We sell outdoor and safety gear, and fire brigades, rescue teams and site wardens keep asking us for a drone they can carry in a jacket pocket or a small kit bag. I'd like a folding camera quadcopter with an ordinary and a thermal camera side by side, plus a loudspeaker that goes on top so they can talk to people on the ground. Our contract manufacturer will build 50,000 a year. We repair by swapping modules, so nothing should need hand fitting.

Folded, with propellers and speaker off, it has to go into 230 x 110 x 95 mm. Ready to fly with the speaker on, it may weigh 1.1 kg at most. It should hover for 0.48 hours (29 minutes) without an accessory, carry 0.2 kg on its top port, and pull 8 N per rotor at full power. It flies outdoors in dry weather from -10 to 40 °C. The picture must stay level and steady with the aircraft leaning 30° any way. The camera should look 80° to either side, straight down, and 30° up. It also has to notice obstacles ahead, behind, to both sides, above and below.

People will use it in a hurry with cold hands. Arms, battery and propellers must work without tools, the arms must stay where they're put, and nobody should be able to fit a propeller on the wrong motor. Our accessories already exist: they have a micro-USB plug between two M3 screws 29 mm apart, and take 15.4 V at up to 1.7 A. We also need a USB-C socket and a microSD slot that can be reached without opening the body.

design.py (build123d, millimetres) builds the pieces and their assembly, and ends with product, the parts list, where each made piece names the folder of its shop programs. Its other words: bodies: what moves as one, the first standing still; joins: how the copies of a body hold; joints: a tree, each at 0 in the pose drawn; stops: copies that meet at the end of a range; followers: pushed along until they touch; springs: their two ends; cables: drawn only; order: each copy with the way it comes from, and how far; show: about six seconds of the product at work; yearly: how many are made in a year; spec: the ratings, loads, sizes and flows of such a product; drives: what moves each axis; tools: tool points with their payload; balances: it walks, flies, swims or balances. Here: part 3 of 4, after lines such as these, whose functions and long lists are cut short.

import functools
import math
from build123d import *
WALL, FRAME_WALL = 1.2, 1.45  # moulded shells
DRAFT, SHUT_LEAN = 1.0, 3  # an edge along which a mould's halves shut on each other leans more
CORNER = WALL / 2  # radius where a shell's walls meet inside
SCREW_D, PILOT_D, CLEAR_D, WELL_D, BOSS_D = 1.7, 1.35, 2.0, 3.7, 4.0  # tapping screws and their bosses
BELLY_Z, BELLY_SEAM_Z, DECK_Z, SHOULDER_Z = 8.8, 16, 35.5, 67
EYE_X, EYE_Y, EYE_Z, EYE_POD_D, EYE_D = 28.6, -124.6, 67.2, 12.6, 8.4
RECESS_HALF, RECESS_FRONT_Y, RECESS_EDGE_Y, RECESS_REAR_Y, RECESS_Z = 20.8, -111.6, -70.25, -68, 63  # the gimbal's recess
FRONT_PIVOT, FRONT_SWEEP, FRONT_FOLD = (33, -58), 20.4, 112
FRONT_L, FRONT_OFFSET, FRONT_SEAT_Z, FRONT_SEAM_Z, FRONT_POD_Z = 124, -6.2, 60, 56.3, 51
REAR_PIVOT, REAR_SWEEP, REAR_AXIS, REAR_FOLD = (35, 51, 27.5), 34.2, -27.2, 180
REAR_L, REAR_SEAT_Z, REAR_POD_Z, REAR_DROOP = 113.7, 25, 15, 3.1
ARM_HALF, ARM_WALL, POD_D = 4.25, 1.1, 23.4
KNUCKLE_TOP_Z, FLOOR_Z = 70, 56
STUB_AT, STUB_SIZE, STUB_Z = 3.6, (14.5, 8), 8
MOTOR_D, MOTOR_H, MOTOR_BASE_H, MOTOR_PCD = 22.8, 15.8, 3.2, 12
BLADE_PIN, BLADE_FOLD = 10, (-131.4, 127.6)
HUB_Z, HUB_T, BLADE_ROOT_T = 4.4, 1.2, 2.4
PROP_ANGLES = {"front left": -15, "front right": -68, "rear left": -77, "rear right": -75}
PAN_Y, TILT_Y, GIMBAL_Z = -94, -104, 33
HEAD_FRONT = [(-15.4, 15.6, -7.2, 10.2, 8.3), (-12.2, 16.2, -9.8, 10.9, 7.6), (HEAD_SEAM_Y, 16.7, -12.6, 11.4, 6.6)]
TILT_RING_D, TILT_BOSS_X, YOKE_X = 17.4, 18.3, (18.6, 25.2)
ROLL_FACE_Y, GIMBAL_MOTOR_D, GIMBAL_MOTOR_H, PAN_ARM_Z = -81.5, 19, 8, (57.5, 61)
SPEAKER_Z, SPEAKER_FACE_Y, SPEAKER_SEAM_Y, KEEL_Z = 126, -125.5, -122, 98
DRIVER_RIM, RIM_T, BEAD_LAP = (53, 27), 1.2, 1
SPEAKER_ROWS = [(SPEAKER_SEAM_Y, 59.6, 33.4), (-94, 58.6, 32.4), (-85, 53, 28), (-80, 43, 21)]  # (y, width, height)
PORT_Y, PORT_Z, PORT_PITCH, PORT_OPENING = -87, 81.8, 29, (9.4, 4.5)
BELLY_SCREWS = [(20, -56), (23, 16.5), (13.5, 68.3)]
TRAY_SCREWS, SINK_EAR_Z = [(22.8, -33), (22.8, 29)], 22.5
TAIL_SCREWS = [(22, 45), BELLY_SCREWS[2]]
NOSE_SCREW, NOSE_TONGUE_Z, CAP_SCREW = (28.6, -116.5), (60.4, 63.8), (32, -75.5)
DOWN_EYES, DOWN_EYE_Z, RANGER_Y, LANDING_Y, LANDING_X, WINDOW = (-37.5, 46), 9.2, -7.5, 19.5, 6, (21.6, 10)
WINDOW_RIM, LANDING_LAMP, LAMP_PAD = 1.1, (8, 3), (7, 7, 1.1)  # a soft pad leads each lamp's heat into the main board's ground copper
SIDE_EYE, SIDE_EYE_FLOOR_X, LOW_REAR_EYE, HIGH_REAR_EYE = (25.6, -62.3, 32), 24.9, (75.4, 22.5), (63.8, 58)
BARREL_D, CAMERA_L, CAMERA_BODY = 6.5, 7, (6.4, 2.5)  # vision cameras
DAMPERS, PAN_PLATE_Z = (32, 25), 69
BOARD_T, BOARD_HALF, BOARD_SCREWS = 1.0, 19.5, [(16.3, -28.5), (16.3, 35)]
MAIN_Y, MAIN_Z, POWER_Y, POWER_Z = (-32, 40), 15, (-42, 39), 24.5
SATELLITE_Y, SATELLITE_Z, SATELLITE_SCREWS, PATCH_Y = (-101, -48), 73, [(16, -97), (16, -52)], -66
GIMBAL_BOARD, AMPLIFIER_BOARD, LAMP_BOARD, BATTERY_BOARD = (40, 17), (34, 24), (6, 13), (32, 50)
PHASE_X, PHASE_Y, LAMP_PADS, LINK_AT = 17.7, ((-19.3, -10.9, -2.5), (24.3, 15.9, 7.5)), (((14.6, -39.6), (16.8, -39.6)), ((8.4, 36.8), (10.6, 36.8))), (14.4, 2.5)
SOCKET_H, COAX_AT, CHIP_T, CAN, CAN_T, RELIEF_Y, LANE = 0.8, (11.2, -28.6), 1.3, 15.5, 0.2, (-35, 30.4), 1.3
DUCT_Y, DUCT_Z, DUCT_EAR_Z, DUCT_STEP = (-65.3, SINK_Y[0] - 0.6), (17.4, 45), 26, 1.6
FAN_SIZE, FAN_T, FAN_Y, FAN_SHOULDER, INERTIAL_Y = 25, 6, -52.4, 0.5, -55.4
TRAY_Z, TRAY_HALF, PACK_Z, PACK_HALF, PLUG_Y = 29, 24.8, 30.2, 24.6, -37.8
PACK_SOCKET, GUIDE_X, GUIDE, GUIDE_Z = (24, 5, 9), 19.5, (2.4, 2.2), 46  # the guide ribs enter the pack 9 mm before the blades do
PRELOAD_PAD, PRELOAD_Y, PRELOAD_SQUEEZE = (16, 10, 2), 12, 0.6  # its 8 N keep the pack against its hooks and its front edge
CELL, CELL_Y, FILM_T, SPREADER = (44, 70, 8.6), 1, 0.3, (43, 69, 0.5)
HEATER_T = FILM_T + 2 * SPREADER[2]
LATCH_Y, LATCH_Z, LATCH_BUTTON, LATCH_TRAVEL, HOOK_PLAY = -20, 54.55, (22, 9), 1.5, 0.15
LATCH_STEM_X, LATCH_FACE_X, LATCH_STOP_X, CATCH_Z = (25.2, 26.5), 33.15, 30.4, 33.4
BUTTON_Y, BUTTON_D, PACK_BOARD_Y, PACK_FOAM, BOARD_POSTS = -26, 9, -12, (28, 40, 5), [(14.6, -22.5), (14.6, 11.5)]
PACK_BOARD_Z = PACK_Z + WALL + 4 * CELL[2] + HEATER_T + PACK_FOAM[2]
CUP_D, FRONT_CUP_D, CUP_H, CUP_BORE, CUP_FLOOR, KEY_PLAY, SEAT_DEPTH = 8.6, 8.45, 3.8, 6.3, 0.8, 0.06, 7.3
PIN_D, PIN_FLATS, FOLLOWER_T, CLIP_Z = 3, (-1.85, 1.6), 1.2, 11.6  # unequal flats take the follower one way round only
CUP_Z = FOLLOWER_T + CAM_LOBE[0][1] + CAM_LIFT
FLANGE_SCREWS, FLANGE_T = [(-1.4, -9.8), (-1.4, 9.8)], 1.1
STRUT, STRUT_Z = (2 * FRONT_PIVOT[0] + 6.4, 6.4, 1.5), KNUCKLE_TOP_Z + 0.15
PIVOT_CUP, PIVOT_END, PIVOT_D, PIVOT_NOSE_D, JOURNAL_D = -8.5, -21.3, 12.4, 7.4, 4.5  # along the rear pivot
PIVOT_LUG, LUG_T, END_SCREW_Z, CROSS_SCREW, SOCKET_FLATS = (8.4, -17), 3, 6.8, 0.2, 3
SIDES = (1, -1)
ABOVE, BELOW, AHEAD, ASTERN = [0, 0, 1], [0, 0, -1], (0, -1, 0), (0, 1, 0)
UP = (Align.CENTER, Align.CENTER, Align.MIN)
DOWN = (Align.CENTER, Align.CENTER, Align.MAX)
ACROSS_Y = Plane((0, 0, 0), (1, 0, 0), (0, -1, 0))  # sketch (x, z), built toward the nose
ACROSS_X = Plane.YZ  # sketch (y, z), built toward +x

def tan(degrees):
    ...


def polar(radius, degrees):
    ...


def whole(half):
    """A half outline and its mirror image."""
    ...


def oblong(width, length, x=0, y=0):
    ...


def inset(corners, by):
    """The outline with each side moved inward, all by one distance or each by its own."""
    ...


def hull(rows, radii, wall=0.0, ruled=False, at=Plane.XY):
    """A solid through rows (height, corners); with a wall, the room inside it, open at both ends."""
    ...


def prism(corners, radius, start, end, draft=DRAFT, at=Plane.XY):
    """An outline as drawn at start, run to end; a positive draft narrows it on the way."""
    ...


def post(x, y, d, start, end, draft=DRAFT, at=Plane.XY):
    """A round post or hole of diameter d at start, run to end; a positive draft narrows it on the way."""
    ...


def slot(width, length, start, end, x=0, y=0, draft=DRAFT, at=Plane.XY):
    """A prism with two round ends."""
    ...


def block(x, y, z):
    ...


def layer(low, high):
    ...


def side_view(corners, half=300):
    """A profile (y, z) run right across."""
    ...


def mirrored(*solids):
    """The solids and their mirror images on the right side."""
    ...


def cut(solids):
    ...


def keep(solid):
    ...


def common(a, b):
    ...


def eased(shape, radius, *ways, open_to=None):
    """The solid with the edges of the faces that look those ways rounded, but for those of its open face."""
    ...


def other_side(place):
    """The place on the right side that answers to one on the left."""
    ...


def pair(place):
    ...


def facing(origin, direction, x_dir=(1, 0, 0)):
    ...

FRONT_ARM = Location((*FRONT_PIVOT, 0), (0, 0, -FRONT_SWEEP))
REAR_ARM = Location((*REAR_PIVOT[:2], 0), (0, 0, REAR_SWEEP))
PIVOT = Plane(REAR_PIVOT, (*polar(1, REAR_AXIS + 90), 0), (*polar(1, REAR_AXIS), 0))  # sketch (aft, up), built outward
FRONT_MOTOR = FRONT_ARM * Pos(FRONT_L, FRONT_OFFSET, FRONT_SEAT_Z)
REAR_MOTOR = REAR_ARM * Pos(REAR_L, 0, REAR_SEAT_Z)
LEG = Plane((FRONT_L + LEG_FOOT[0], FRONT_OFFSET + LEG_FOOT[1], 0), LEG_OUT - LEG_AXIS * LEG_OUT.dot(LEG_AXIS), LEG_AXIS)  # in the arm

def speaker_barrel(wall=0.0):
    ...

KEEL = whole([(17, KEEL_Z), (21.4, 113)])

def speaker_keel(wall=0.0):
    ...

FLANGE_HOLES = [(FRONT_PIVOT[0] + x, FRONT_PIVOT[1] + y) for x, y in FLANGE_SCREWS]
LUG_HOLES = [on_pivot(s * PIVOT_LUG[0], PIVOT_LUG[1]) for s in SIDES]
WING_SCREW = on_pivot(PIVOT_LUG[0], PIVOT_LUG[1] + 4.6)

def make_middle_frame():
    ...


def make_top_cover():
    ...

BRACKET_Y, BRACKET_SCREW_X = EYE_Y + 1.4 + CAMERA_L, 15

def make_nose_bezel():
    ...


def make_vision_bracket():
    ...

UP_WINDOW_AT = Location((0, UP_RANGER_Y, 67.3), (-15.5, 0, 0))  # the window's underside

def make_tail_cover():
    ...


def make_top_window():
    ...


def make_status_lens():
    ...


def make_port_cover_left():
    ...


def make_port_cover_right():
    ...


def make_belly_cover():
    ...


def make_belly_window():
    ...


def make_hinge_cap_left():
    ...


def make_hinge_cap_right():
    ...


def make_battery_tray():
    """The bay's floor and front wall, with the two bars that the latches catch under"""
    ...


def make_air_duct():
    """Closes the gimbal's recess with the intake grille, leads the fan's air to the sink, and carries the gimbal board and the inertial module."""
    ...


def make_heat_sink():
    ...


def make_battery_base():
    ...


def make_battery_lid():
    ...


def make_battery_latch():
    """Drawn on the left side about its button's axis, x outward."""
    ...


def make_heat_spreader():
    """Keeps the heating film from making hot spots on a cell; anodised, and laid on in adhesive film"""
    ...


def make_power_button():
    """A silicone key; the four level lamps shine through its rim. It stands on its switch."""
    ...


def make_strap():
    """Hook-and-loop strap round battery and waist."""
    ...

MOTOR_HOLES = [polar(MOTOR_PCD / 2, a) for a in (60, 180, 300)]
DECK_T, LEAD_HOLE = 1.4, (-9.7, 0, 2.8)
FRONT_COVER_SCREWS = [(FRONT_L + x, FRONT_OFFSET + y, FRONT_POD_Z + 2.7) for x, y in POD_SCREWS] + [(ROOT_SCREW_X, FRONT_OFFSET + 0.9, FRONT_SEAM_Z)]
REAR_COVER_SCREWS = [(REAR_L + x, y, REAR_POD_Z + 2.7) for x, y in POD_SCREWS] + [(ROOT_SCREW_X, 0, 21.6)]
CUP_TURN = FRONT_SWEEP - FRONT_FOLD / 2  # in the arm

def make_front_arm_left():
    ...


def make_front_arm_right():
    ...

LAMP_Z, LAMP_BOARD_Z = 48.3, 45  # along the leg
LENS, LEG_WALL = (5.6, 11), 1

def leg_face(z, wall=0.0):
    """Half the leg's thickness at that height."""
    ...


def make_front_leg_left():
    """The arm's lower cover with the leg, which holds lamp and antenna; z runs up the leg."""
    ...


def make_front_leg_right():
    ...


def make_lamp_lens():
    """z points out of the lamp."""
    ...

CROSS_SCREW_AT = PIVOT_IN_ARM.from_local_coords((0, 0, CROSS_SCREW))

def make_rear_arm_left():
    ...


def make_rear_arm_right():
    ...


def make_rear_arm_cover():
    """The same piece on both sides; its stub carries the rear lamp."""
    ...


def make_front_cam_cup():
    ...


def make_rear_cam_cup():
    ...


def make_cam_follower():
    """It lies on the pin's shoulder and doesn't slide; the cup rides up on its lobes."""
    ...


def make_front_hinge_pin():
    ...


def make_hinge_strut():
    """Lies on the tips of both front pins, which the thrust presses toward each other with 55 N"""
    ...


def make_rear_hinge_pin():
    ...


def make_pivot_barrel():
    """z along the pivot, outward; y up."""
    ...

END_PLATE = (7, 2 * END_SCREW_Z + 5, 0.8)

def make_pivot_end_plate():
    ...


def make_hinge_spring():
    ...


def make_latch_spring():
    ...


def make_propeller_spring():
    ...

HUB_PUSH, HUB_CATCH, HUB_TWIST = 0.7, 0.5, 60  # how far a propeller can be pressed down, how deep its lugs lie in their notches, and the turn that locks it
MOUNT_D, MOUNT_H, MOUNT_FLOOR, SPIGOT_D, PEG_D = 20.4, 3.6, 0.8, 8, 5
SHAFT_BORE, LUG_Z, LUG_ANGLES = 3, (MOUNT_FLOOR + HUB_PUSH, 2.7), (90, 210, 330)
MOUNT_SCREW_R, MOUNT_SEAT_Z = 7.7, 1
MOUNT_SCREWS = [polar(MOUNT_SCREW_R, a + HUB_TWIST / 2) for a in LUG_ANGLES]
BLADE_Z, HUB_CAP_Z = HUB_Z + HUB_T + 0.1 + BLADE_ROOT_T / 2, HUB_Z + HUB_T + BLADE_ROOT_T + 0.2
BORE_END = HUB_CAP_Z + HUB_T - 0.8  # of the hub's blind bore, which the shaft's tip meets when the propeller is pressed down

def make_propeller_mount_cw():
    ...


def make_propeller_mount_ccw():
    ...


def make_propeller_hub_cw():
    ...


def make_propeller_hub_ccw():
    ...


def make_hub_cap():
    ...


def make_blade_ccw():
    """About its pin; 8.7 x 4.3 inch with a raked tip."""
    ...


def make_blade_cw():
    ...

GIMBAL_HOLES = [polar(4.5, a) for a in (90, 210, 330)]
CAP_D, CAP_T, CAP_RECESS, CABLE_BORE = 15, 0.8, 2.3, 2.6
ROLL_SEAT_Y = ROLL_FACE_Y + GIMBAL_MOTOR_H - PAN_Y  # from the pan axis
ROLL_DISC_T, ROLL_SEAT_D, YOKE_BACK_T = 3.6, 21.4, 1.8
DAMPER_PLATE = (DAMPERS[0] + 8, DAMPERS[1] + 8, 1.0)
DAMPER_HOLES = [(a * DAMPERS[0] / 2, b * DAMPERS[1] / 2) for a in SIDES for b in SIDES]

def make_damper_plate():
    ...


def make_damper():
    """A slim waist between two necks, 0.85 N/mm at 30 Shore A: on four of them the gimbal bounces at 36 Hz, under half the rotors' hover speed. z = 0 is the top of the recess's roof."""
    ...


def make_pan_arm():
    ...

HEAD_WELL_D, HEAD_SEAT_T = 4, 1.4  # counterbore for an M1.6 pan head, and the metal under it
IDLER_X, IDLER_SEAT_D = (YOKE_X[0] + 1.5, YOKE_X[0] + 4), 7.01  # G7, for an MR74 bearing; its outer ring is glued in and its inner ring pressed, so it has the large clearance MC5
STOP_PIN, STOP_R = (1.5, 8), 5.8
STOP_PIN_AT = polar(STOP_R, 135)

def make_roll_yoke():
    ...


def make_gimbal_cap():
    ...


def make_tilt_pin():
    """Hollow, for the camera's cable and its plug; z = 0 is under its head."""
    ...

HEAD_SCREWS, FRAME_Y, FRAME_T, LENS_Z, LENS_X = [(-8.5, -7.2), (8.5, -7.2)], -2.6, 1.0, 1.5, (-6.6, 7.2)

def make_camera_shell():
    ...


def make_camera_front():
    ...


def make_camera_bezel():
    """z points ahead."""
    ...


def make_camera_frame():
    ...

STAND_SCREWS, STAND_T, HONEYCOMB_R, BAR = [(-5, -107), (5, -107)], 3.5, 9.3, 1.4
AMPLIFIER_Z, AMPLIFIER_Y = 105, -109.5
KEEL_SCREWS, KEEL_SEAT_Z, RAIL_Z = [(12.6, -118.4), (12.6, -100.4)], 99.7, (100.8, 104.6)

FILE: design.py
def speaker_rooms(wall):
    return [speaker_barrel(wall), speaker_keel(wall)]


def make_speaker_housing():
    with BuildPart() as housing:
        add(speaker_barrel())
        add(speaker_keel())
        fillet(housing.edges(Select.NEW).filter_by(lambda edge: edge.center().Y > SPEAKER_SEAM_Y + 1), CORNER)
        cut([eased(room, CORNER, ASTERN) for room in speaker_rooms(WALL)])
        add([prism(oblong(BOSS_D, 6.2, x, AMPLIFIER_Z - 3.2), 0.6, -y + 3, 96.8, -0.6, ACROSS_Y) for x, y in STAND_SCREWS])
        add(mirrored(common(prism(oblong(8, 3, KEEL_SCREWS[0][0] + 1.2, RAIL_Z[0] - 1.5), 0, -SPEAKER_FACE_Y, 96.8, -0.7, ACROSS_Y), speaker_keel(0.5))))  # ledges under the front's rails
        cut([post(x, y, PILOT_D, 97, AMPLIFIER_Z - 2, 0) for x, y in STAND_SCREWS] + [post(0, -100, 3, 97, 100, 0)])
        for x, y in KEEL_SCREWS:
            cut(mirrored(post(x, y, WELL_D - 0.2, KEEL_SEAT_Z, 97, -DRAFT), post(x, y, CLEAR_D, 97, RAIL_Z[0] + 1, 0)))
    return housing.part


def driver_pocket():
    _, width, height = SPEAKER_ROWS[0]
    return slot(width - 4.9, height - 4.9, -SPEAKER_SEAM_Y - 1.6, -SPEAKER_FACE_Y - 1.8, 0, SPEAKER_Z, DRAFT, ACROSS_Y)

def make_speaker_front():
    _, width, height = SPEAKER_ROWS[0]
    seam, face = -SPEAKER_SEAM_Y, -SPEAKER_FACE_Y
    with BuildPart() as front:
        add(slot(width, height, seam, face, 0, SPEAKER_Z, 3, ACROSS_Y))
        fillet(front.faces().sort_by(Axis.Y)[0].edges(), 0.8)
        add(prism(KEEL, 2, seam, face + 0.8, 6, ACROSS_Y) - slot(width - 1.6, height - 1.6, face - 1, face + 2, 0, SPEAKER_Z, -8, ACROSS_Y))
        add(slot(width - 2.6, height - 2.6, seam, seam - 1.5, 0, SPEAKER_Z, 2, ACROSS_Y))  # lip that locates it in the housing
        cut([driver_pocket(), slot(width - 3.8, height - 3.8, face - 0.6, face + 1, 0, SPEAKER_Z, -3, ACROSS_Y)])
        cut(prism(whole([(16.1, KEEL_Z + 1.3), (18.6, 108.3)]), 1, seam, face - 0.5, 3, ACROSS_Y))
        with BuildSketch(ACROSS_Y.offset(seam), mode=Mode.PRIVATE) as cells:
            with Locations((0, SPEAKER_Z)):
                with Locations(*((1.5 * HONEYCOMB_R * i, math.sqrt(3) * HONEYCOMB_R * j / 2) for i in range(-2, 3) for j in range(-2, 3) if (i + j) % 2 == 0)):
                    RegularPolygon(HONEYCOMB_R - BAR / math.sqrt(3), 6)
                SlotOverall(width - 5.2, height - 5.2, mode=Mode.INTERSECT)
        extrude(cells.sketch, amount=5, mode=Mode.SUBTRACT)
        low, high = RAIL_Z  # two rails reach into the keel and take its four screws
        add(mirrored(prism(oblong(BOSS_D + 0.2, high - low, KEEL_SCREWS[0][0], (low + high) / 2), 0.6, face, 98, 0.7, ACROSS_Y)))
        cut(mirrored(*(post(x, y, PILOT_D, low - 1, high, 0) for x, y in KEEL_SCREWS)))
    return front.part


STAND_BASE, STAND_EDGE_Z = (42, 26.6), PORT_Z + 0.4  # under this height a chamfer clears the seat's corner
NECK = [(-100.3, STAND_EDGE_Z), (-88.8, STAND_EDGE_Z), (-96.6, KEEL_Z + 1), (-111.9, KEEL_Z + 1), (-112.1, 90.6), (-101, 87.3)]


def neck_rooms(grown=0.0):
    """The neck is cored from above in front and from below behind; the lead passes where the two rooms meet."""
    upper = side_view(inset([(-110.8, 100), (-110.6, 91.5), (-100.6, 88.5), (-98.1, 88.5), (-97.9, 100)], -grown))
    lower = side_view(inset([(-99.2, 80), (-89.1, 80), (-95.6, 93.6), (-98.4, 93.6)], -grown))
    rooms = common(upper, prism(oblong(16.2 + 2 * grown, 80, 0, -100), 0, 101, 79, 0.6)), common(lower, prism(oblong(16.8 + 2 * grown, 80, 0, -100), 0, 79, 101, DRAFT))
    return [room.solid().fillet(CORNER + grown, room.edges()) for room in rooms]


def make_speaker_stand():
    neck = common(prism(NECK, [0, 0, 0, 0, 0, CORNER], -20, 20, 0, ACROSS_X), prism(oblong(19.4, 80, 0, -100), 0, PORT_Z, 100, DRAFT))
    with BuildPart() as stand:
        add([prism(oblong(*STAND_BASE, 0, PORT_Y), 4.8, STAND_EDGE_Z, end, lean) for end, lean in ((PORT_Z, 45), (PORT_Z + STAND_T, 8))])
        add(neck)
        fillet(stand.edges(Select.NEW).filter_by_position(Axis.Z, PORT_Z + STAND_T - 0.1, PORT_Z + STAND_T + 0.1).group_by(Axis.Y)[-1], CORNER)
        add(prism(oblong(4.4, 5, 0, NECK[3][0] - 1.5), 0.8, KEEL_Z - 2, KEEL_Z + 1))
        cut([*neck_rooms(), eased(prism(oblong(20, 20, 0, PORT_Y - 0.7), 2, PORT_Z, PORT_Z + STAND_T - WALL, 3), CORNER, ABOVE)])
        x, y = STAND_SCREWS[1]
        add(mirrored(common(prism(oblong(8, 9, x + 1.2, y - 1.7), 2.6, KEEL_Z + 1, 85, -0.6), neck)))
        cut([speaker_keel(), *mirrored(post(x, y, WELL_D - 0.2, KEEL_Z - 1.1, 86, -DRAFT), post(x, y, CLEAR_D, 95, 100, 0), post(PORT_PITCH / 2, PORT_Y, 3.3, PORT_Z, 90, -DRAFT))])
    return stand.part


# ---------------------------------------------------------------- circuit boards, bare

def board(size, holes=(), thickness=BOARD_T, middle=(0, 0), radius=1.5):
    with BuildPart() as piece:
        with BuildSketch():
            with Locations(middle):
                RectangleRounded(*size, radius)
            for x, y in holes:
                with Locations((x, y), (-x, y)):
                    Circle(1.1, mode=Mode.SUBTRACT)
        extrude(amount=thickness)
    return piece.part


def make_main_board():
    return board((2 * BOARD_HALF, MAIN_Y[1] - MAIN_Y[0]), BOARD_SCREWS, middle=(0, sum(MAIN_Y) / 2))


def make_power_board():
    return board((2 * BOARD_HALF, POWER_Y[1] - POWER_Y[0]), BOARD_SCREWS, middle=(0, sum(POWER_Y) / 2))


def make_satellite_board():
    return board((2 * BOARD_HALF, SATELLITE_Y[1] - SATELLITE_Y[0]), SATELLITE_SCREWS, middle=(0, sum(SATELLITE_Y) / 2))


def make_gimbal_board():
    return board(GIMBAL_BOARD)


def make_battery_board():
    return board(BATTERY_BOARD)


def make_amplifier_board():
    return board(AMPLIFIER_BOARD)


def make_lamp_board():
    return board(LAMP_BOARD, thickness=0.8, radius=0.6)


# ---------------------------------------------------------------- bought parts

def turned(profile):
    with BuildPart() as piece:
        with BuildSketch(Plane.XZ):
            Polygon(*profile, align=None)
        revolve(axis=Axis.Z)
    return piece.part


def ring(bore, d, low, high):
    return turned([(bore / 2, low), (d / 2, low), (d / 2, high), (bore / 2, high)])


def pan_screw(d, length, head, height, point, tip):
    """The metric screws carry a dry locking patch against the rotors' shaking."""
    with BuildPart() as screw:
        add(turned([(0, -length), (tip / 2, -length), (d / 2, point - length), (d / 2, 0), (head / 2, 0), (head / 2, height * 0.55), (head / 3, height), (0, height)]))
        with Locations((0, 0, height)):
            Box(head / 2, 0.4, height, mode=Mode.SUBTRACT)
            Box(0.4, head / 2, height, mode=Mode.SUBTRACT)
    return screw.part


def make_tapping_screw(length):
    return pan_screw(SCREW_D, length, 3.2, 1.4, 1.36, 0.3)


def make_gimbal_screw(length=3):
    return pan_screw(1.6, length, 3.2, 1.3, 0.2, 1.2)


def make_motor_screw():
    return pan_screw(2, 4, 4, 1.6, 0.25, 1.5)


def make_thumb_screw():
    with BuildPart() as screw:
        add(turned([(0, -7), (1.2, -7), (1.5, -6.7), (1.5, 0), (2.8, 0), (2.8, 1.5), (4.2, 2), (4.2, 6), (3.8, 6.4), (0, 6.4)]))
        with Locations((0, 0, 4)), PolarLocations(4.2, 16):
            Box(0.5, 0.5, 5, rotation=(0, 0, 45), mode=Mode.SUBTRACT)
    return screw.part


def make_clip():
    with BuildPart() as clip:
        with BuildSketch():
            Circle(3)
            Circle(1.15, mode=Mode.SUBTRACT)
            Polygon((0, -0.8), (3.2, -1.3), (3.2, 1.3), (0, 0.8), align=None, mode=Mode.SUBTRACT)
        extrude(amount=0.6)
    return clip.part


RIVET_GRIP = HUB_CAP_Z + HUB_T - HUB_Z


def make_rivet():
    """As set, and named by its grip; the blank is 2 longer."""
    return turned([(0, 1.2), (1.1, 0.9), (1.75, 0), (1, 0), (1, -RIVET_GRIP), (1.75, -RIVET_GRIP), (1.1, -RIVET_GRIP - 0.9), (0, -RIVET_GRIP - 1.2)])


def windings(bore, d, low, high, slots):
    """A stator's teeth, each with its coil."""
    root, tip = bore / 2 + 0.9, d / 2 - 0.7
    with BuildPart() as stator:
        add(ring(bore, 2 * root, low, high))
        with Locations((0, 0, (low + high) / 2)):
            with PolarLocations((root + d / 2) / 2 - 0.2, slots):
                Box(d / 2 - root + 0.2, 1, high - low)
            with PolarLocations((root + tip) / 2 + 0.3, slots):
                Box(tip - root - 0.6, 2 * (root + 0.5) * tan(170 / slots), high - low + 0.8)
    return stator.part


def make_motor_base():
    outer = MOTOR_D / 2
    with BuildPart() as base:
        add(turned([(3.5, 0), (outer, 0), (outer, 1.4), (outer - 0.4, 1.6), (outer - 0.4, 2), (outer, 2.2), (outer, MOTOR_BASE_H), (4.2, MOTOR_BASE_H), (4.2, 12.8), (3.5, 12.8)]))
        cut([post(x, y, 2, 0, MOTOR_BASE_H, 0) for x, y in MOTOR_HOLES] + [post(LEAD_HOLE[0] + 0.3, 0, 2.8, 0, MOTOR_BASE_H, 0)])
    return base.part


def make_motor_windings():
    return windings(8.4, 18.8, 4.8, 12.8, 12)


def make_motor_magnets():
    with BuildPart() as magnets:
        add(ring(19.2, MOTOR_D - 1.4, 4.8, 12.8))
        with PolarLocations(9.6, 14):
            Box(1.6, 0.6, 30, mode=Mode.SUBTRACT)
    return magnets.part


def make_motor_bell():
    outer, top, stub = MOTOR_D / 2, MOTOR_H, SHAFT_BORE / 2 - 0.025
    tip = top + BORE_END - HUB_PUSH
    with BuildPart() as bell:
        add(turned([(0, 0.2), (2.1, 0.2), (2.1, 0.8), (1.5, 0.8), (1.5, 12.9), (2.2, 12.9), (2.2, top - 2.2), (outer - 0.7, top - 2.2), (outer - 0.7, MOTOR_BASE_H + 0.4), (outer, MOTOR_BASE_H + 0.4), (outer, top - 1.1), (outer - 1.1, top), (stub, top), (stub, tip - 0.3), (stub - 0.3, tip), (0, tip)]))
        cut([post(x, y, 1.6, top - 2.2, top, 0) for x, y in MOUNT_SCREWS] + [post(*polar(7.6, a), 3.4, top - 2.2, top, 0) for a in (40, 80, 160, 200, 280, 320)])
    return bell.part


def make_gimbal_stator():
    with BuildPart() as stator:
        add(turned([(2.05, 0), (GIMBAL_MOTOR_D / 2, 0), (GIMBAL_MOTOR_D / 2, 2.2), (3.3, 2.2), (3.3, 5.8), (2.05, 5.8)]))
        cut([post(x, y, 1.6, 0, 2.2, 0) for x, y in GIMBAL_HOLES])
    return stator.part


def make_gimbal_windings():
    return windings(6.6, 15.6, 2.8, 5.4, 9)


def make_gimbal_rotor():
    outer, top, bore = GIMBAL_MOTOR_D / 2, GIMBAL_MOTOR_H, CABLE_BORE / 2
    with BuildPart() as rotor:
        add(turned([(bore, 0.3), (2, 0.3), (2, top - 2), (outer - 1.5, top - 2), (outer - 1.5, 2.5), (outer, 2.5), (outer, top), (bore, top)]))
        cut([post(x, y, 1.6, top - 2, top, 0) for x, y in GIMBAL_HOLES])
    return rotor.part


TILT_MOTOR_X = YOKE_X[1] - CAP_T - 0.1


def make_tilt_stator():
    return turned([(1.55, 0), (CAP_D / 2, 0), (CAP_D / 2, 1.4), (2.2, 1.4), (2.2, 5.1), (1.55, 5.1)])


def make_tilt_windings():
    return windings(4.4, 11.6, 1.9, 4.8, 9)


def make_tilt_rotor():
    top = TILT_MOTOR_X - TILT_BOSS_X
    with BuildPart() as rotor:
        add(turned([(0.9, 0.3), (1.5, 0.3), (1.5, top - 0.7), (6, top - 0.7), (6, 1.6), (7.1, 1.6), (7.1, top), (2.5, top), (2.5, top + 2.4), (2.2, top + 2.7), (0.9, top + 2.7)]))
        cut(block((-3, 3), (-2, -3), (top, top + 3)))
    return rotor.part


def brick(width, length, height, radius=0.5):
    with BuildPart() as piece:
        with BuildSketch():
            RectangleRounded(width, length, radius)
        extrude(amount=height)
    return piece.part


def camera_module(barrel, length, body, thickness):
    """z = 0 is the front of the lens."""
    with BuildPart() as module:
        add(turned([(0, -0.3), (barrel * 0.2, -0.45), (barrel * 0.25, -0.8), (barrel * 0.42, 0), (barrel / 2, 0), (barrel / 2, thickness - length), (0, thickness - length)]))
        add(Pos(0, 0, -length) * brick(body, body, thickness))
    return module.part


def make_vision_camera():
    return camera_module(BARREL_D, CAMERA_L, *CAMERA_BODY)


LENS_Y = HEAD_FRONT[0][0] + 0.8


def make_visible_camera():
    return camera_module(9, FRAME_Y - LENS_Y, 10, 6)


def make_thermal_camera():
    return camera_module(7.4, FRAME_Y - LENS_Y, 11.4, 7)


def make_landing_lamp():
    radius, height = LANDING_LAMP[0] / 2, LANDING_LAMP[1]
    return turned([(0, 0.6), (2, 0.6), (3.2, 0), (radius, 0), (radius, height), (0, height)])


def make_fan():
    with BuildPart() as fan:
        add(brick(FAN_SIZE, FAN_SIZE, FAN_T, 2))
        Hole(FAN_SIZE / 2 - 0.8)
        Cylinder(5.5, FAN_T - 0.4, align=UP)
        Box(FAN_SIZE - 1, 1.2, 0.8, align=UP)
        with Locations((0, 0, FAN_T / 2 + 0.3)), PolarLocations(8.1, 7):
            Box(5.8, 5, 0.5, rotation=(40, 0, 0))
    return fan.part


def make_cell():
    with BuildPart() as cell:
        Box(*CELL, align=UP)
        fillet(cell.edges().filter_by(Axis.Y), 2)
    return cell.part


PLUG_BLADES, PLUG_H = (10, 2.1), PACK_Z - 0.1 - POWER_Z - BOARD_T
BLADE_PLACES = [(k - (PLUG_BLADES[0] - 1) / 2) * PLUG_BLADES[1] for k in range(PLUG_BLADES[0])]


def make_battery_plug():
    """Its blades are pointed, and the socket's slots flared."""
    with BuildPart() as plug:
        add(brick(24, 4.6, PLUG_H))
        add([hull([(PLUG_H + z, oblong(*size, x)) for z, size in ((0, (0.6, 2.6)), (6, (0.6, 2.6)), (7, (0.2, 1.6)))], 0, ruled=True) for x in BLADE_PLACES])
    return plug.part


def make_battery_socket():
    with BuildPart() as socket:
        add(brick(*PACK_SOCKET))
        cut([hull([(z, oblong(*size, x)) for z, size in ((0, (1.5, 3.6)), (0.9, (0.62, 2.9)), (6.5, (0.62, 2.9)))], 0, ruled=True) for x in BLADE_PLACES])
    return socket.part


def make_shield_can():
    with BuildPart() as can:
        add(brick(CAN, CAN, CHIP_T + CAN_T, 0.6))
        cut(brick(CAN - 2 * CAN_T, CAN - 2 * CAN_T, CHIP_T, 0.4))
    return can.part


def make_lead_relief():
    """A bead of silicone that holds a motor's three leads to the board before their solder joints"""
    with BuildPart() as bead:
        add(brick(5.2, 3.6, 3.3, 0.6))
        cut(block((-1.92, 1.92), (-3, 3), (2.18, 4)))
    return bead.part


def make_cable_bush():
    return turned([(1.3, -DAMPER_PLATE[2]), (1.78, -DAMPER_PLATE[2]), (1.78, 0), (2.7, 0), (2.7, 0.5), (1.6, 0.5), (1.3, 0.2)])


def make_spring_pin():
    with BuildPart() as pin:
        Cylinder(STOP_PIN[0] / 2, STOP_PIN[1], align=DOWN)
        chamfer(pin.edges().filter_by(GeomType.CIRCLE), 0.15)
        cut([post(0, 0, STOP_PIN[0] - 0.6, 1, -9, 0), block((-0.09, 0.09), (-1, 0), (1, -9))])
    return pin.part


def make_accessory_socket():
    """Micro-USB B, 6.9 x 1.85 inside."""
    with BuildPart() as socket:
        add(brick(7.6, 2.7, PORT_Z - 0.2 - SATELLITE_Z - BOARD_T))
        with Locations((0, 0, 2.6)):
            Box(6.9, 1.85, 6, align=UP, mode=Mode.SUBTRACT)
    return socket.part


def make_socket_seal():
    """The socket's own collar, squeezed by a fifth in the cover's opening"""
    with BuildPart() as seal:
        add(brick(*(side + 0.5 for side in PORT_OPENING), 1, 1.45))
        cut(brick(7.6, 2.7, 1))
    return seal.part


def make_accessory_plug():
    with BuildPart() as plug:
        add(Pos(0, 0, 0.1) * brick(10, 6, STAND_T - WALL - 0.1))
        with Locations((0, 0, 0.1)):
            Box(6.85, 1.8, 4.6, align=DOWN)
    return plug.part


def make_speaker_driver():
    """z = 0 is the front of its rim."""
    with BuildPart() as driver:
        add([slot(*DRIVER_RIM, 0, -RIM_T, draft=0), slot(50, 24, -RIM_T, -8, draft=35), post(0, 0, 19, -6, -15, 0)])
        cut(slot(46, 20, 0, -3.6, draft=52))
        add(post(0, 0, 11, -3.7, -1.6, 48))
    return driver.part


def make_driver_bead():
    """Sealing adhesive, run round the driver's rim and over its back: it holds the driver in the front and closes the box"""
    depth = RIM_T + BEAD_LAP
    with BuildPart() as bead:
        add(DRIVER_AT.inverse() * driver_pocket())
        keep(layer(-depth, 0))
        cut([slot(*DRIVER_RIM, 0, -RIM_T, draft=0), slot(*(side - 2 * BEAD_LAP for side in DRIVER_RIM), 0, -depth, draft=0)])
    return bead.part


# ---------------------------------------------------------------- places

def down(x, y, z):
    return Pos(x, y, z)


def up(x, y, z):
    return Pos(x, y, z) * Rot(180, 0, 0)


def pairs(places):
    """All places on the left side, then the same on the right."""
    places = list(places)
    return places + [other_side(p) for p in places]


ABEAM = ((1, 0, 0), (0, 1, 0))
CORNERS = list(PROP_ANGLES)
ARMS = pair(FRONT_ARM) + pair(REAR_ARM)
MOTORS = pair(FRONT_MOTOR) + pair(REAR_MOTOR)
CLOCKWISE = [True, False, False, True]
ROTORS = [Pos(m.position) * Rot(0, 0, a) for m, a in zip(MOTORS, PROP_ANGLES.values())]
BELLS = [r * Rot(0, 0, 0 if cw else -HUB_TWIST) for r, cw in zip(ROTORS, CLOCKWISE)]
HUBS = [r * Pos(0, 0, MOTOR_H) for r in ROTORS]
BLADES = [[h * Rot(0, 0, a) * Pos(BLADE_PIN, 0, BLADE_Z) for a in (0, 180)] for h in HUBS]
FRONT_CARTRIDGE = Pos(*FRONT_PIVOT, FRONT_SEAM_Z)
REAR_CARTRIDGE = PIVOT.location * Pos(0, 0, PIVOT_CUP) * Rot(180, 0, 0)
CARTRIDGES = pair(FRONT_CARTRIDGE) + pair(REAR_CARTRIDGE)
LEG_AT = FRONT_ARM * LEG.location
STUB_X = REAR_L + STUB_AT - 0.5
GIMBAL, HEAD = Pos(0, PAN_Y, 0), Pos(0, TILT_Y, GIMBAL_Z)
PAN_MOTOR = up(0, PAN_Y, PAN_PLATE_Z)
ROLL_MOTOR = facing((0, PAN_Y + ROLL_SEAT_Y, GIMBAL_Z), AHEAD, (-1, 0, 0))
TILT_MOTOR = HEAD * facing((TILT_MOTOR_X, 0, 0), (-1, 0, 0), (0, 1, 0))
LATCHES = pair(Pos(0, LATCH_Y, LATCH_Z))
CELL_LEVELS = [PACK_Z + WALL + k * CELL[2] + HEATER_T * (k > 1) for k in range(4)]
WINDOW_Z = BELLY_Z + WALL
MAIN_CHIPS = {"Processor": (0, 0, 12), "Radio module": (0, 22, 12)}  # x, y, size
AMPLIFIER_AT = Location((0, AMPLIFIER_Y, AMPLIFIER_Z - 0.09), (0.6, 0, 0))
GIMBAL_BOARD_AT = Pos(0, DUCT_Y[0] + 1.7 - (54 - DUCT_Z[0]) * tan(0.55), 54) * Rot(0.55, 0, 0) * facing((0, 0, 0), ASTERN, (-1, 0, 0))


def on_leg(z, outside):
    """A place on the leg's outer face, or inside on its back wall."""
    x, lean = (leg_face(z), 0.55) if outside else (-leg_face(z, LEG_WALL), -0.55)
    return LEG_AT * Pos(x, 0, z) * Rot(0, lean, 0) * facing((0, 0, 0), *ABEAM)


FRONT_LAMP_AT = on_leg(LAMP_BOARD_Z, False)
REAR_LAMP_AT = REAR_ARM * facing((STUB_X, 0, REAR_POD_Z + ARM_WALL + 0.8), (0, 0, -1), (0, -1, 0))
LAMP_BOARDS = [p for left in (FRONT_LAMP_AT, REAR_LAMP_AT) for p in (left, other_side(left) * Rot(0, 0, 180))]  # on both sides the pads lie toward the leads
DRIVER_AT = facing((0, SPEAKER_FACE_Y + 2.1, SPEAKER_Z), AHEAD)
EYES = [*pair(facing((EYE_X, EYE_Y + 1.4, EYE_Z), AHEAD)), *pair(facing(SIDE_EYE, *ABEAM)), facing((0, *LOW_REAR_EYE), ASTERN), facing((0, *HIGH_REAR_EYE), ASTERN), *(up(0, y, DOWN_EYE_Z) for y in DOWN_EYES)]

if __name__ == "__main__":
    here = Location()
    short_screw, screw, long_screw = (make_tapping_screw(length) for length in (4.5, 5, 8))
    m16, m2, thumb_screw, rivet, clip = make_gimbal_screw(), make_motor_screw(), make_thumb_screw(), make_rivet(), make_clip()
    motor_base, motor_windings, motor_bell, motor_magnets, motor_bearing = make_motor_base(), make_motor_windings(), make_motor_bell(), make_motor_magnets(), ring(3, 7, 0, 3)
    gimbal_stator, gimbal_windings, gimbal_rotor, gimbal_cap, damper = make_gimbal_stator(), make_gimbal_windings(), make_gimbal_rotor(), make_gimbal_cap(), make_damper()
    front_pin, rear_pin, front_cup, rear_cup, follower, hinge_spring = make_front_hinge_pin(), make_rear_hinge_pin(), make_front_cam_cup(), make_rear_cam_cup(), make_cam_follower(), make_hinge_spring()
    barrel, end_plate, rear_cover, lens, lamp_board = make_pivot_barrel(), make_pivot_end_plate(), make_rear_arm_cover(), make_lamp_lens(), make_lamp_board()
    mount_cw, mount_ccw, hub_cw, hub_ccw = make_propeller_mount_cw(), make_propeller_mount_ccw(), make_propeller_hub_cw(), make_propeller_hub_ccw()
    hub_cap, prop_spring, blade_cw, blade_ccw = make_hub_cap(), make_propeller_spring(), make_blade_cw(), make_blade_ccw()
    eye, window, landing_lamp, cell, latch, latch_spring = make_vision_camera(), make_belly_window(), make_landing_lamp(), make_cell(), make_battery_latch(), make_latch_spring()
    shim, insert, antenna, ranger, chip, thermal_pad = ring(8.8, 12, 0, FRONT_SEAM_Z - FLOOR_Z), ring(3, 4, -4, 0), brick(6, 32, 0.6), brick(14, 6, 2.6), brick(12, 12, CHIP_T), brick(12, 12, 0.7)
    can, spreader, relief, lamp_pad = make_shield_can(), make_heat_spreader(), make_lead_relief(), brick(*LAMP_PAD)
    assembly = Compound(children=[
        here * make_middle_frame(),  # Middle frame-1
        here * make_top_cover(),  # Top cover-1
        here * make_nose_bezel(),  # Nose bezel-1
        here * make_tail_cover(),  # Tail cover-1
        here * make_belly_cover(),  # Belly cover-1
        here * make_hinge_cap_left(),  # Hinge cap left-1
        Rot(0, 0, 180) * make_hinge_cap_right(),  # Hinge cap right-1
        here * make_port_cover_left(),  # Port cover left-1
        Rot(0, 0, 180) * make_port_cover_right(),  # Port cover right-1
        here * make_status_lens(),  # Status lens-1
        here * make_top_window(),  # Top window-1
        Pos(0, RANGER_Y, WINDOW_Z) * window,  # Ranger window-1
        Pos(0, LANDING_Y, WINDOW_Z) * window,  # Landing lamp window-1
        here * make_battery_tray(),  # Battery tray-1
        here * make_air_duct(),  # Air duct-1
        here * make_heat_sink(),  # Heat sink-1
        facing((0, BRACKET_Y, EYE_Z), ASTERN) * make_vision_bracket(),  # Vision bracket-1
        here * make_strap(),  # Strap-1
        *[p * screw for p in pairs(up(x, y, BELLY_SEAM_Z - WALL) for x, y in BELLY_SCREWS)],  # Belly screw
        *[p * screw for p in pairs(down(x, y, DECK_Z + WALL) for x, y in [*TAIL_SCREWS, WING_SCREW])],  # Tail screw
        *[p * long_screw for p in pairs(down(x, y, SINK_EAR_Z + 2 * WALL) for x, y in TRAY_SCREWS)],  # Tray screw
        *[p * screw for p in pair(down(*BELLY_SCREWS[0], DUCT_EAR_Z + WALL))],  # Duct screw
        *[p * short_screw for p in pair(up(*NOSE_SCREW, NOSE_TONGUE_Z[0] - 1.1))],  # Nose screw
        *[p * long_screw for p in pair(up(*CAP_SCREW, FLOOR_Z - WALL - 1))],  # Cap screw
        *[p * screw for p in pair(facing((BRACKET_SCREW_X, BRACKET_Y + 1.4, EYE_Z), ASTERN))],  # Bracket screw
        *[p * insert for p in pair(Pos(PORT_PITCH / 2, PORT_Y, PORT_Z))],  # Port insert
        # boards and sensors
        Pos(0, 0, MAIN_Z) * make_main_board(),  # Main board-1
        Pos(0, 0, POWER_Z) * make_power_board(),  # Power board-1
        Pos(0, 0, SATELLITE_Z) * make_satellite_board(),  # Satellite board-1
        GIMBAL_BOARD_AT * make_gimbal_board(),  # Gimbal board-1
        *[p * m2 for p in pairs(up(x, y, MAIN_Z) for x, y in BOARD_SCREWS)],  # Main board screw
        *[p * m2 for p in pairs(down(x, y, POWER_Z + BOARD_T) for x, y in BOARD_SCREWS)],  # Power board screw
        *[p * screw for p in pairs(up(x, y, SATELLITE_Z) for x, y in SATELLITE_SCREWS)],  # Satellite board screw
        Pos(*MAIN_CHIPS["Processor"][:2], MAIN_Z + BOARD_T) * chip,  # Processor-1
        Pos(*MAIN_CHIPS["Radio module"][:2], MAIN_Z + BOARD_T) * chip,  # Radio module-1
        Pos(*MAIN_CHIPS["Processor"][:2], MAIN_Z + BOARD_T) * can,  # Processor shield-1
        Pos(*MAIN_CHIPS["Radio module"][:2], MAIN_Z + BOARD_T) * can,  # Radio shield-1
        *[Pos(x, y, MAIN_Z + BOARD_T + CHIP_T + CAN_T) * thermal_pad for x, y, _ in MAIN_CHIPS.values()],  # Thermal pad
        Pos(0, PLUG_Y, POWER_Z + BOARD_T) * make_battery_plug(),  # Battery plug-1
        *[p * relief for p in pairs(Pos(PHASE_X - LANE, y, POWER_Z + BOARD_T) for y in RELIEF_Y)],  # Lead relief
        Pos(0, PORT_Y, SATELLITE_Z + BOARD_T) * make_accessory_socket(),  # Accessory socket-1
        Pos(0, PORT_Y, PORT_Z - WALL) * make_socket_seal(),  # Socket seal-1
        Pos(0, PATCH_Y, SATELLITE_Z + BOARD_T) * brick(18, 18, 4, 2),  # Patch antenna-1
        facing((0, FAN_Y, DUCT_Z[1] - WALL - FAN_SIZE / 2), AHEAD) * make_fan(),  # Fan-1
        Pos(0, INERTIAL_Y, DUCT_Z[1]) * brick(16, 8, 2),  # Inertial pad-1
        Pos(0, INERTIAL_Y, DUCT_Z[1] + 2) * brick(16, 8, 7, 1),  # Inertial module-1
        *[p * eye for p in EYES],  # Vision camera
        *[p * ranger for p in (Pos(0, RANGER_Y, WINDOW_Z + WINDOW_RIM), UP_WINDOW_AT * Rot(180, 0, 0))],  # Infrared ranger
        *[p * landing_lamp for p in pair(Pos(LANDING_X, LANDING_Y, WINDOW_Z + WINDOW_RIM))],  # Landing lamp
        *[p * lamp_pad for p in pair(Pos(LANDING_X, LANDING_Y, WINDOW_Z + WINDOW_RIM + LANDING_LAMP[1]))],  # Lamp pad
        # battery
        here * make_battery_base(),  # Battery base-1
        here * make_battery_lid(),  # Battery lid-1
        *[Pos(0, CELL_Y, z) * cell for z in CELL_LEVELS],  # Battery cell
        *[Pos(0, CELL_Y, CELL_LEVELS[2] - drop) * spreader for drop in (HEATER_T, SPREADER[2])],  # Heat spreader
        Pos(0, CELL_Y - 1.8, CELL_LEVELS[2] - SPREADER[2] - FILM_T) * brick(CELL[0] - 20, CELL[1] - 1, FILM_T),  # Heating film-1
        Pos(0, PACK_BOARD_Y, PACK_BOARD_Z - PACK_FOAM[2]) * brick(*PACK_FOAM),  # Battery pad-1
        Pos(0, PACK_BOARD_Y, PACK_BOARD_Z) * make_battery_board(),  # Battery board-1
        Pos(0, BUTTON_Y, PACK_BOARD_Z + BOARD_T) * brick(5, 5, 1.6),  # Power switch-1
        Pos(0, BUTTON_Y, PACK_BOARD_Z + BOARD_T) * make_power_button(),  # Power button-1
        Pos(0, PLUG_Y, PACK_Z + WALL) * make_battery_socket(),  # Battery socket-1
        Pos(0, PRELOAD_Y, PACK_Z + PRELOAD_SQUEEZE - PRELOAD_PAD[2]) * brick(*PRELOAD_PAD),  # Preload pad-1
        *[p * latch for p in LATCHES],  # Battery latch
        *[p * facing((LATCH_STEM_X[0] - LATCH_TRAVEL, 0, 0), *ABEAM) * latch_spring for p in LATCHES],  # Latch spring
        # arms and hinges
        ARMS[0] * make_front_arm_left(),  # Front arm left-1
        ARMS[1] * make_front_arm_right(),  # Front arm right-1
        ARMS[2] * make_rear_arm_left(),  # Rear arm left-1

        ARMS[3] * make_rear_arm_right(),  # Rear arm right-1
        LEG_AT * make_front_leg_left(),  # Front leg left-1
        other_side(LEG_AT) * make_front_leg_right(),  # Front leg right-1
        *[p * rear_cover for p in pair(REAR_ARM)],  # Rear arm cover
        *[p * screw for p in pairs(FRONT_ARM * up(x, y, z - 1) for x, y, z in FRONT_COVER_SCREWS) + pairs(REAR_ARM * up(x, y, z - 1) for x, y, z in REAR_COVER_SCREWS)],  # Arm screw
        *[p * lens for p in pair(on_leg(LAMP_Z, True))],  # Front lamp lens
        *[p * lens for p in pair(REAR_ARM * facing((STUB_X, 0, STUB_Z), (0, 0, -1), (0, 1, 0)))],  # Rear lamp lens
        *[p * lamp_board for p in LAMP_BOARDS],  # Lamp board
        *[p * antenna for p in pair(on_leg(20, False))],  # Leg antenna
        *[p * front_pin for p in CARTRIDGES[:2]],  # Front hinge pin
        *[p * rear_pin for p in CARTRIDGES[2:]],  # Rear hinge pin
        *[p * front_cup for p in pair(FRONT_ARM * Pos(0, 0, FRONT_SEAM_Z + CUP_Z) * Rot(0, 0, CUP_TURN))],  # Front cam cup
        *[p * rear_cup for p in pair(REAR_CARTRIDGE * Pos(0, 0, CUP_Z) * Rot(0, 0, REAR_FOLD / 2))],  # Rear cam cup
        *[p * follower for p in CARTRIDGES],  # Cam follower
        *[p * Pos(0, 0, CUP_Z + CUP_FLOOR) * hinge_spring for p in CARTRIDGES],  # Hinge spring
        *[p * Pos(0, 0, CLIP_Z) * Rot(0, 0, 90) * clip for p in CARTRIDGES],  # Hinge clip
        *[p * shim for p in pair(Pos(*FRONT_PIVOT, FLOOR_Z))],  # Hinge shim
        Pos(0, FRONT_PIVOT[1], STRUT_Z) * make_hinge_strut(),  # Hinge strut-1
        *[p * screw for p in pairs(up(x, y, FLOOR_Z - WALL - FLANGE_T) for x, y in FLANGE_HOLES)],  # Flange screw
        *[p * barrel for p in (PIVOT.location, other_side(PIVOT.location) * Rot(0, 0, 180))],  # Pivot barrel
        *[p * end_plate for p in pair(PIVOT.location * up(0, 0, PIVOT_END))],  # Pivot end plate
        *[p * screw for p in pairs(PIVOT.location * up(0, s * END_SCREW_Z, PIVOT_END - END_PLATE[2]) for s in SIDES)],  # End plate screw
        *[p * long_screw for p in pairs(down(x, y, PIVOT.origin.Z + LUG_T - 1) for x, y in LUG_HOLES)],  # Lug screw
        *[p * long_screw for p in pair(REAR_ARM * Pos(CROSS_SCREW_AT) * up(0, 0, -3))],  # Cross screw
        # motors and propellers
        *[p * motor_base for p in MOTORS],  # Motor base
        *[p * motor_windings for p in MOTORS],  # Motor windings
        *[p * Pos(0, 0, z) * motor_bearing for p in MOTORS for z in (0.8, 9.8)],  # Motor bearing
        *[p * motor_bell for p in BELLS],  # Motor bell
        *[p * motor_magnets for p in BELLS],  # Motor magnets
        *[p * up(x, y, -DECK_T) * m2 for p in MOTORS for x, y in MOTOR_HOLES],  # Motor screw
        *[p * mount_cw for p in (HUBS[0], HUBS[3])],  # Propeller mount CW
        *[p * mount_ccw for p in (HUBS[1], HUBS[2])],  # Propeller mount CCW
        *[p * down(x, y, MOTOR_H + MOUNT_SEAT_Z) * m16 for p in BELLS for x, y in MOUNT_SCREWS],  # Mount screw
        *[p * Pos(0, 0, MOUNT_FLOOR) * prop_spring for p in HUBS],  # Propeller spring
        *[p * hub_cw for p in (HUBS[0], HUBS[3])],  # Propeller hub CW
        *[p * hub_ccw for p in (HUBS[1], HUBS[2])],  # Propeller hub CCW
        *[p * Pos(0, 0, HUB_CAP_Z) * hub_cap for p in HUBS],  # Hub cap
        *[p * Pos(s * BLADE_PIN, 0, HUB_CAP_Z + HUB_T) * rivet for p in HUBS for s in SIDES],  # Blade rivet
        *[p * blade_cw for p in BLADES[0] + BLADES[3]],  # Propeller blade CW
        *[p * blade_ccw for p in BLADES[1] + BLADES[2]],  # Propeller blade CCW
        # gimbal
        Pos(0, PAN_Y, PAN_PLATE_Z) * make_damper_plate(),  # Damper plate-1
        Pos(0, PAN_Y, PAN_PLATE_Z + DAMPER_PLATE[2]) * make_cable_bush(),  # Cable bush-1
        *[GIMBAL * Pos(x, y, RECESS_Z + WALL) * damper for x, y in DAMPER_HOLES],  # Damper
        PAN_MOTOR * gimbal_stator,  # Pan stator-1
        PAN_MOTOR * gimbal_windings,  # Pan windings-1
        PAN_MOTOR * gimbal_rotor,  # Pan rotor-1
        ROLL_MOTOR * gimbal_stator,  # Roll stator-1
        ROLL_MOTOR * gimbal_windings,  # Roll windings-1
        ROLL_MOTOR * gimbal_rotor,  # Roll rotor-1
        TILT_MOTOR * make_tilt_stator(),  # Tilt stator-1
        TILT_MOTOR * make_tilt_windings(),  # Tilt windings-1
        TILT_MOTOR * make_tilt_rotor(),  # Tilt rotor-1
        GIMBAL * make_pan_arm(),  # Pan arm-1
        HEAD * make_roll_yoke(),  # Roll yoke-1
        *[PAN_MOTOR * up(x, y, -DAMPER_PLATE[2]) * m16 for x, y in GIMBAL_HOLES],  # Pan stator screw
        *[PAN_MOTOR * down(x, y, PAN_PLATE_Z - PAN_ARM_Z[0] - CAP_RECESS) * m16 for x, y in GIMBAL_HOLES],  # Pan rotor screw
        *[ROLL_MOTOR * up(x, y, CAP_RECESS - ROLL_DISC_T) * m16 for x, y in GIMBAL_HOLES],  # Roll stator screw
        *[ROLL_MOTOR * down(x, y, GIMBAL_MOTOR_H + HEAD_SEAT_T) * m16 for x, y in GIMBAL_HOLES],  # Roll rotor screw
        *[p * gimbal_cap for p in (GIMBAL * Pos(0, 0, PAN_ARM_Z[0]), ROLL_MOTOR * Pos(0, 0, -ROLL_DISC_T), *pair(HEAD * facing((YOKE_X[1] - CAP_T, 0, 0), *ABEAM)))],  # Gimbal cap
        HEAD * facing((-IDLER_X[1], 0, 0), *ABEAM) * turned([(3.1, 0), (3.5, 0), (3.5, 2.5), (3.1, 2.5), (3.1, 2.3), (2.45, 2.3), (2.45, 0.2), (3.1, 0.2)]),  # Idler outer ring-1
        HEAD * facing((-IDLER_X[1], 0, 0), *ABEAM) * ring(4, 4.8, 0, 2.5),  # Idler inner ring-1
        HEAD * facing((-IDLER_X[1], 0, 0), (-1, 0, 0), (0, 1, 0)) * make_tilt_pin(),  # Tilt pin-1
        HEAD * facing((0.3 - IDLER_X[1], *STOP_PIN_AT), (-1, 0, 0), (0, 1, 0)) * Rot(0, 0, 45) * make_spring_pin(),  # Tilt stop pin-1
        HEAD * make_camera_shell(),  # Camera shell-1
        HEAD * make_camera_front(),  # Camera front-1
        HEAD * facing((0, FRAME_Y + FRAME_T, 0), AHEAD) * make_camera_frame(),  # Camera frame-1
        HEAD * facing((0, HEAD_FRONT[0][0] + 1.2, LENS_Z), AHEAD) * make_camera_bezel(),  # Camera bezel-1
        HEAD * facing((LENS_X[0], LENS_Y, LENS_Z), AHEAD) * make_visible_camera(),  # Visible camera-1
        HEAD * facing((LENS_X[1], LENS_Y, LENS_Z), AHEAD) * make_thermal_camera(),  # Thermal camera-1
        *[HEAD * facing((x, FRAME_Y + FRAME_T + 2, z), ASTERN) * make_gimbal_screw(6) for x, z in HEAD_SCREWS],  # Camera screw
        # loudspeaker
        here * make_speaker_housing(),  # Speaker housing-1
        here * make_speaker_front(),  # Speaker front-1
        here * make_speaker_stand(),  # Speaker stand-1
        DRIVER_AT * brick(54, 27.8, 0.3, 13.6),  # Speaker mesh-1
        DRIVER_AT * make_speaker_driver(),  # Speaker driver-1
        DRIVER_AT * make_driver_bead(),  # Driver bead-1
        AMPLIFIER_AT * make_amplifier_board(),  # Amplifier board-1
        Pos(0, PORT_Y, PORT_Z) * make_accessory_plug(),  # Accessory plug-1
        *[up(x, y, KEEL_Z - 1.1) * screw for x, y in STAND_SCREWS],  # Stand screw
        *[p * short_screw for p in pairs(up(x, y, KEEL_SEAT_Z) for x, y in KEEL_SCREWS)],  # Keel screw
        *[p * thumb_screw for p in pair(Pos(PORT_PITCH / 2, PORT_Y, PORT_Z + STAND_T))],  # Thumb screw
    ])


# ---------------------------------------------------------------- the product

def made(name, material, finish, folder=None, **more):
    return {name: {"folder": folder or name.lower().replace(" ", "_"), "material": material, "finish": finish, **more}}


def bought(names, what, finish=None, material=None, grams=None, **more):
    entry = {k: v for k, v in {"bought": what, "finish": finish, "material": material, "grams": grams, **more}.items() if v}
    return {name: entry for name in names.split(", ")}


def tapped(d, pitch, holes, low, high):
    return [{"male": False, "d": d, "pitch": pitch, "from": [x, y, low], "to": [x, y, high]} for x, y in holes]


def copies(name, *numbers):
    return [f"{name}-{n}" for n in numbers or (1,)]


def share(name, k, each=1):
    """The copies of a piece that belong to the k-th arm or side."""
    return copies(name, *range(k * each + 1, (k + 1) * each + 1))


def ones(names):
    return [f"{name}-1" for name in names.split(", ")]


def xyz(vector):
    return [round(v, 4) for v in vector]


def way(place, direction=(0, 0, 1)):
    return xyz(Plane(place).from_local_coords(direction) - place.position)


def spot(place, *point):
    return xyz((place * Pos(*point)).position)


GREY, LIGHT_GREY, BLACK, ALLOY, STEEL = "#4c4d4f plastic", "#6b6966 plastic", "#1d1d1f plastic", "#737476 paint", "stainless steel"
MOTOR = "brushless outrunner motor 1908, 800 KV, 12 slots 14 poles, sensorless, 17.6 V 12 A"
GIMBAL_MOTOR = "brushless gimbal motor 1603 with Hall angle encoder and hollow shaft, 15.4 V 0.6 A"
TILT_MOTOR_NAME = "brushless gimbal motor 1203 with Hall angle encoder and hollow shaft, 15.4 V 0.5 A"
SEALED_SOCKET = "sealed micro-USB B socket with a silicone collar, upright"

pieces = {}
for name in ("Middle frame", "Battery tray", "Tail cover"):
    pieces |= made(name, "PBT-GF30", GREY)
for name in ("Top cover", "Nose bezel", "Hinge cap left", "Hinge cap right", "Speaker housing", "Speaker front", "Speaker stand", "Battery base", "Battery lid", "Battery latch"):
    pieces |= made(name, "PC-ABS V0" if name.startswith("Battery") else "PC-ABS", GREY)
for name in ("Front arm left", "Front arm right", "Rear arm left", "Rear arm right", "Front leg left", "Front leg right", "Rear arm cover", "Pivot barrel"):
    pieces |= made(name, "PA6-GF30", GREY)
for name in ("Propeller mount CW", "Propeller mount CCW", "Propeller hub CW", "Propeller hub CCW", "Hub cap", "Propeller blade CW", "Propeller blade CCW"):
    pieces |= made(name, "PA6-GF30", BLACK)
for name in ("Pan arm", "Roll yoke", "Camera shell", "Camera front"):
    pieces |= made(name, "aluminium A380", ALLOY)
for name in ("Front hinge pin", "Rear hinge pin", "Front cam cup", "Rear cam cup", "Cam follower"):
    pieces |= made(name, "stainless steel 420", STEEL)
for name in ("Hinge spring", "Latch spring", "Propeller spring"):
    pieces |= made(name, *(("spring steel", "steel") if name == "Hinge spring" else ("stainless steel 304", STEEL)))
for name in ("Main board", "Power board", "Satellite board", "Gimbal board", "Battery board", "Amplifier board", "Lamp board"):
    pieces |= made(name, "FR4", "#14301f plastic")
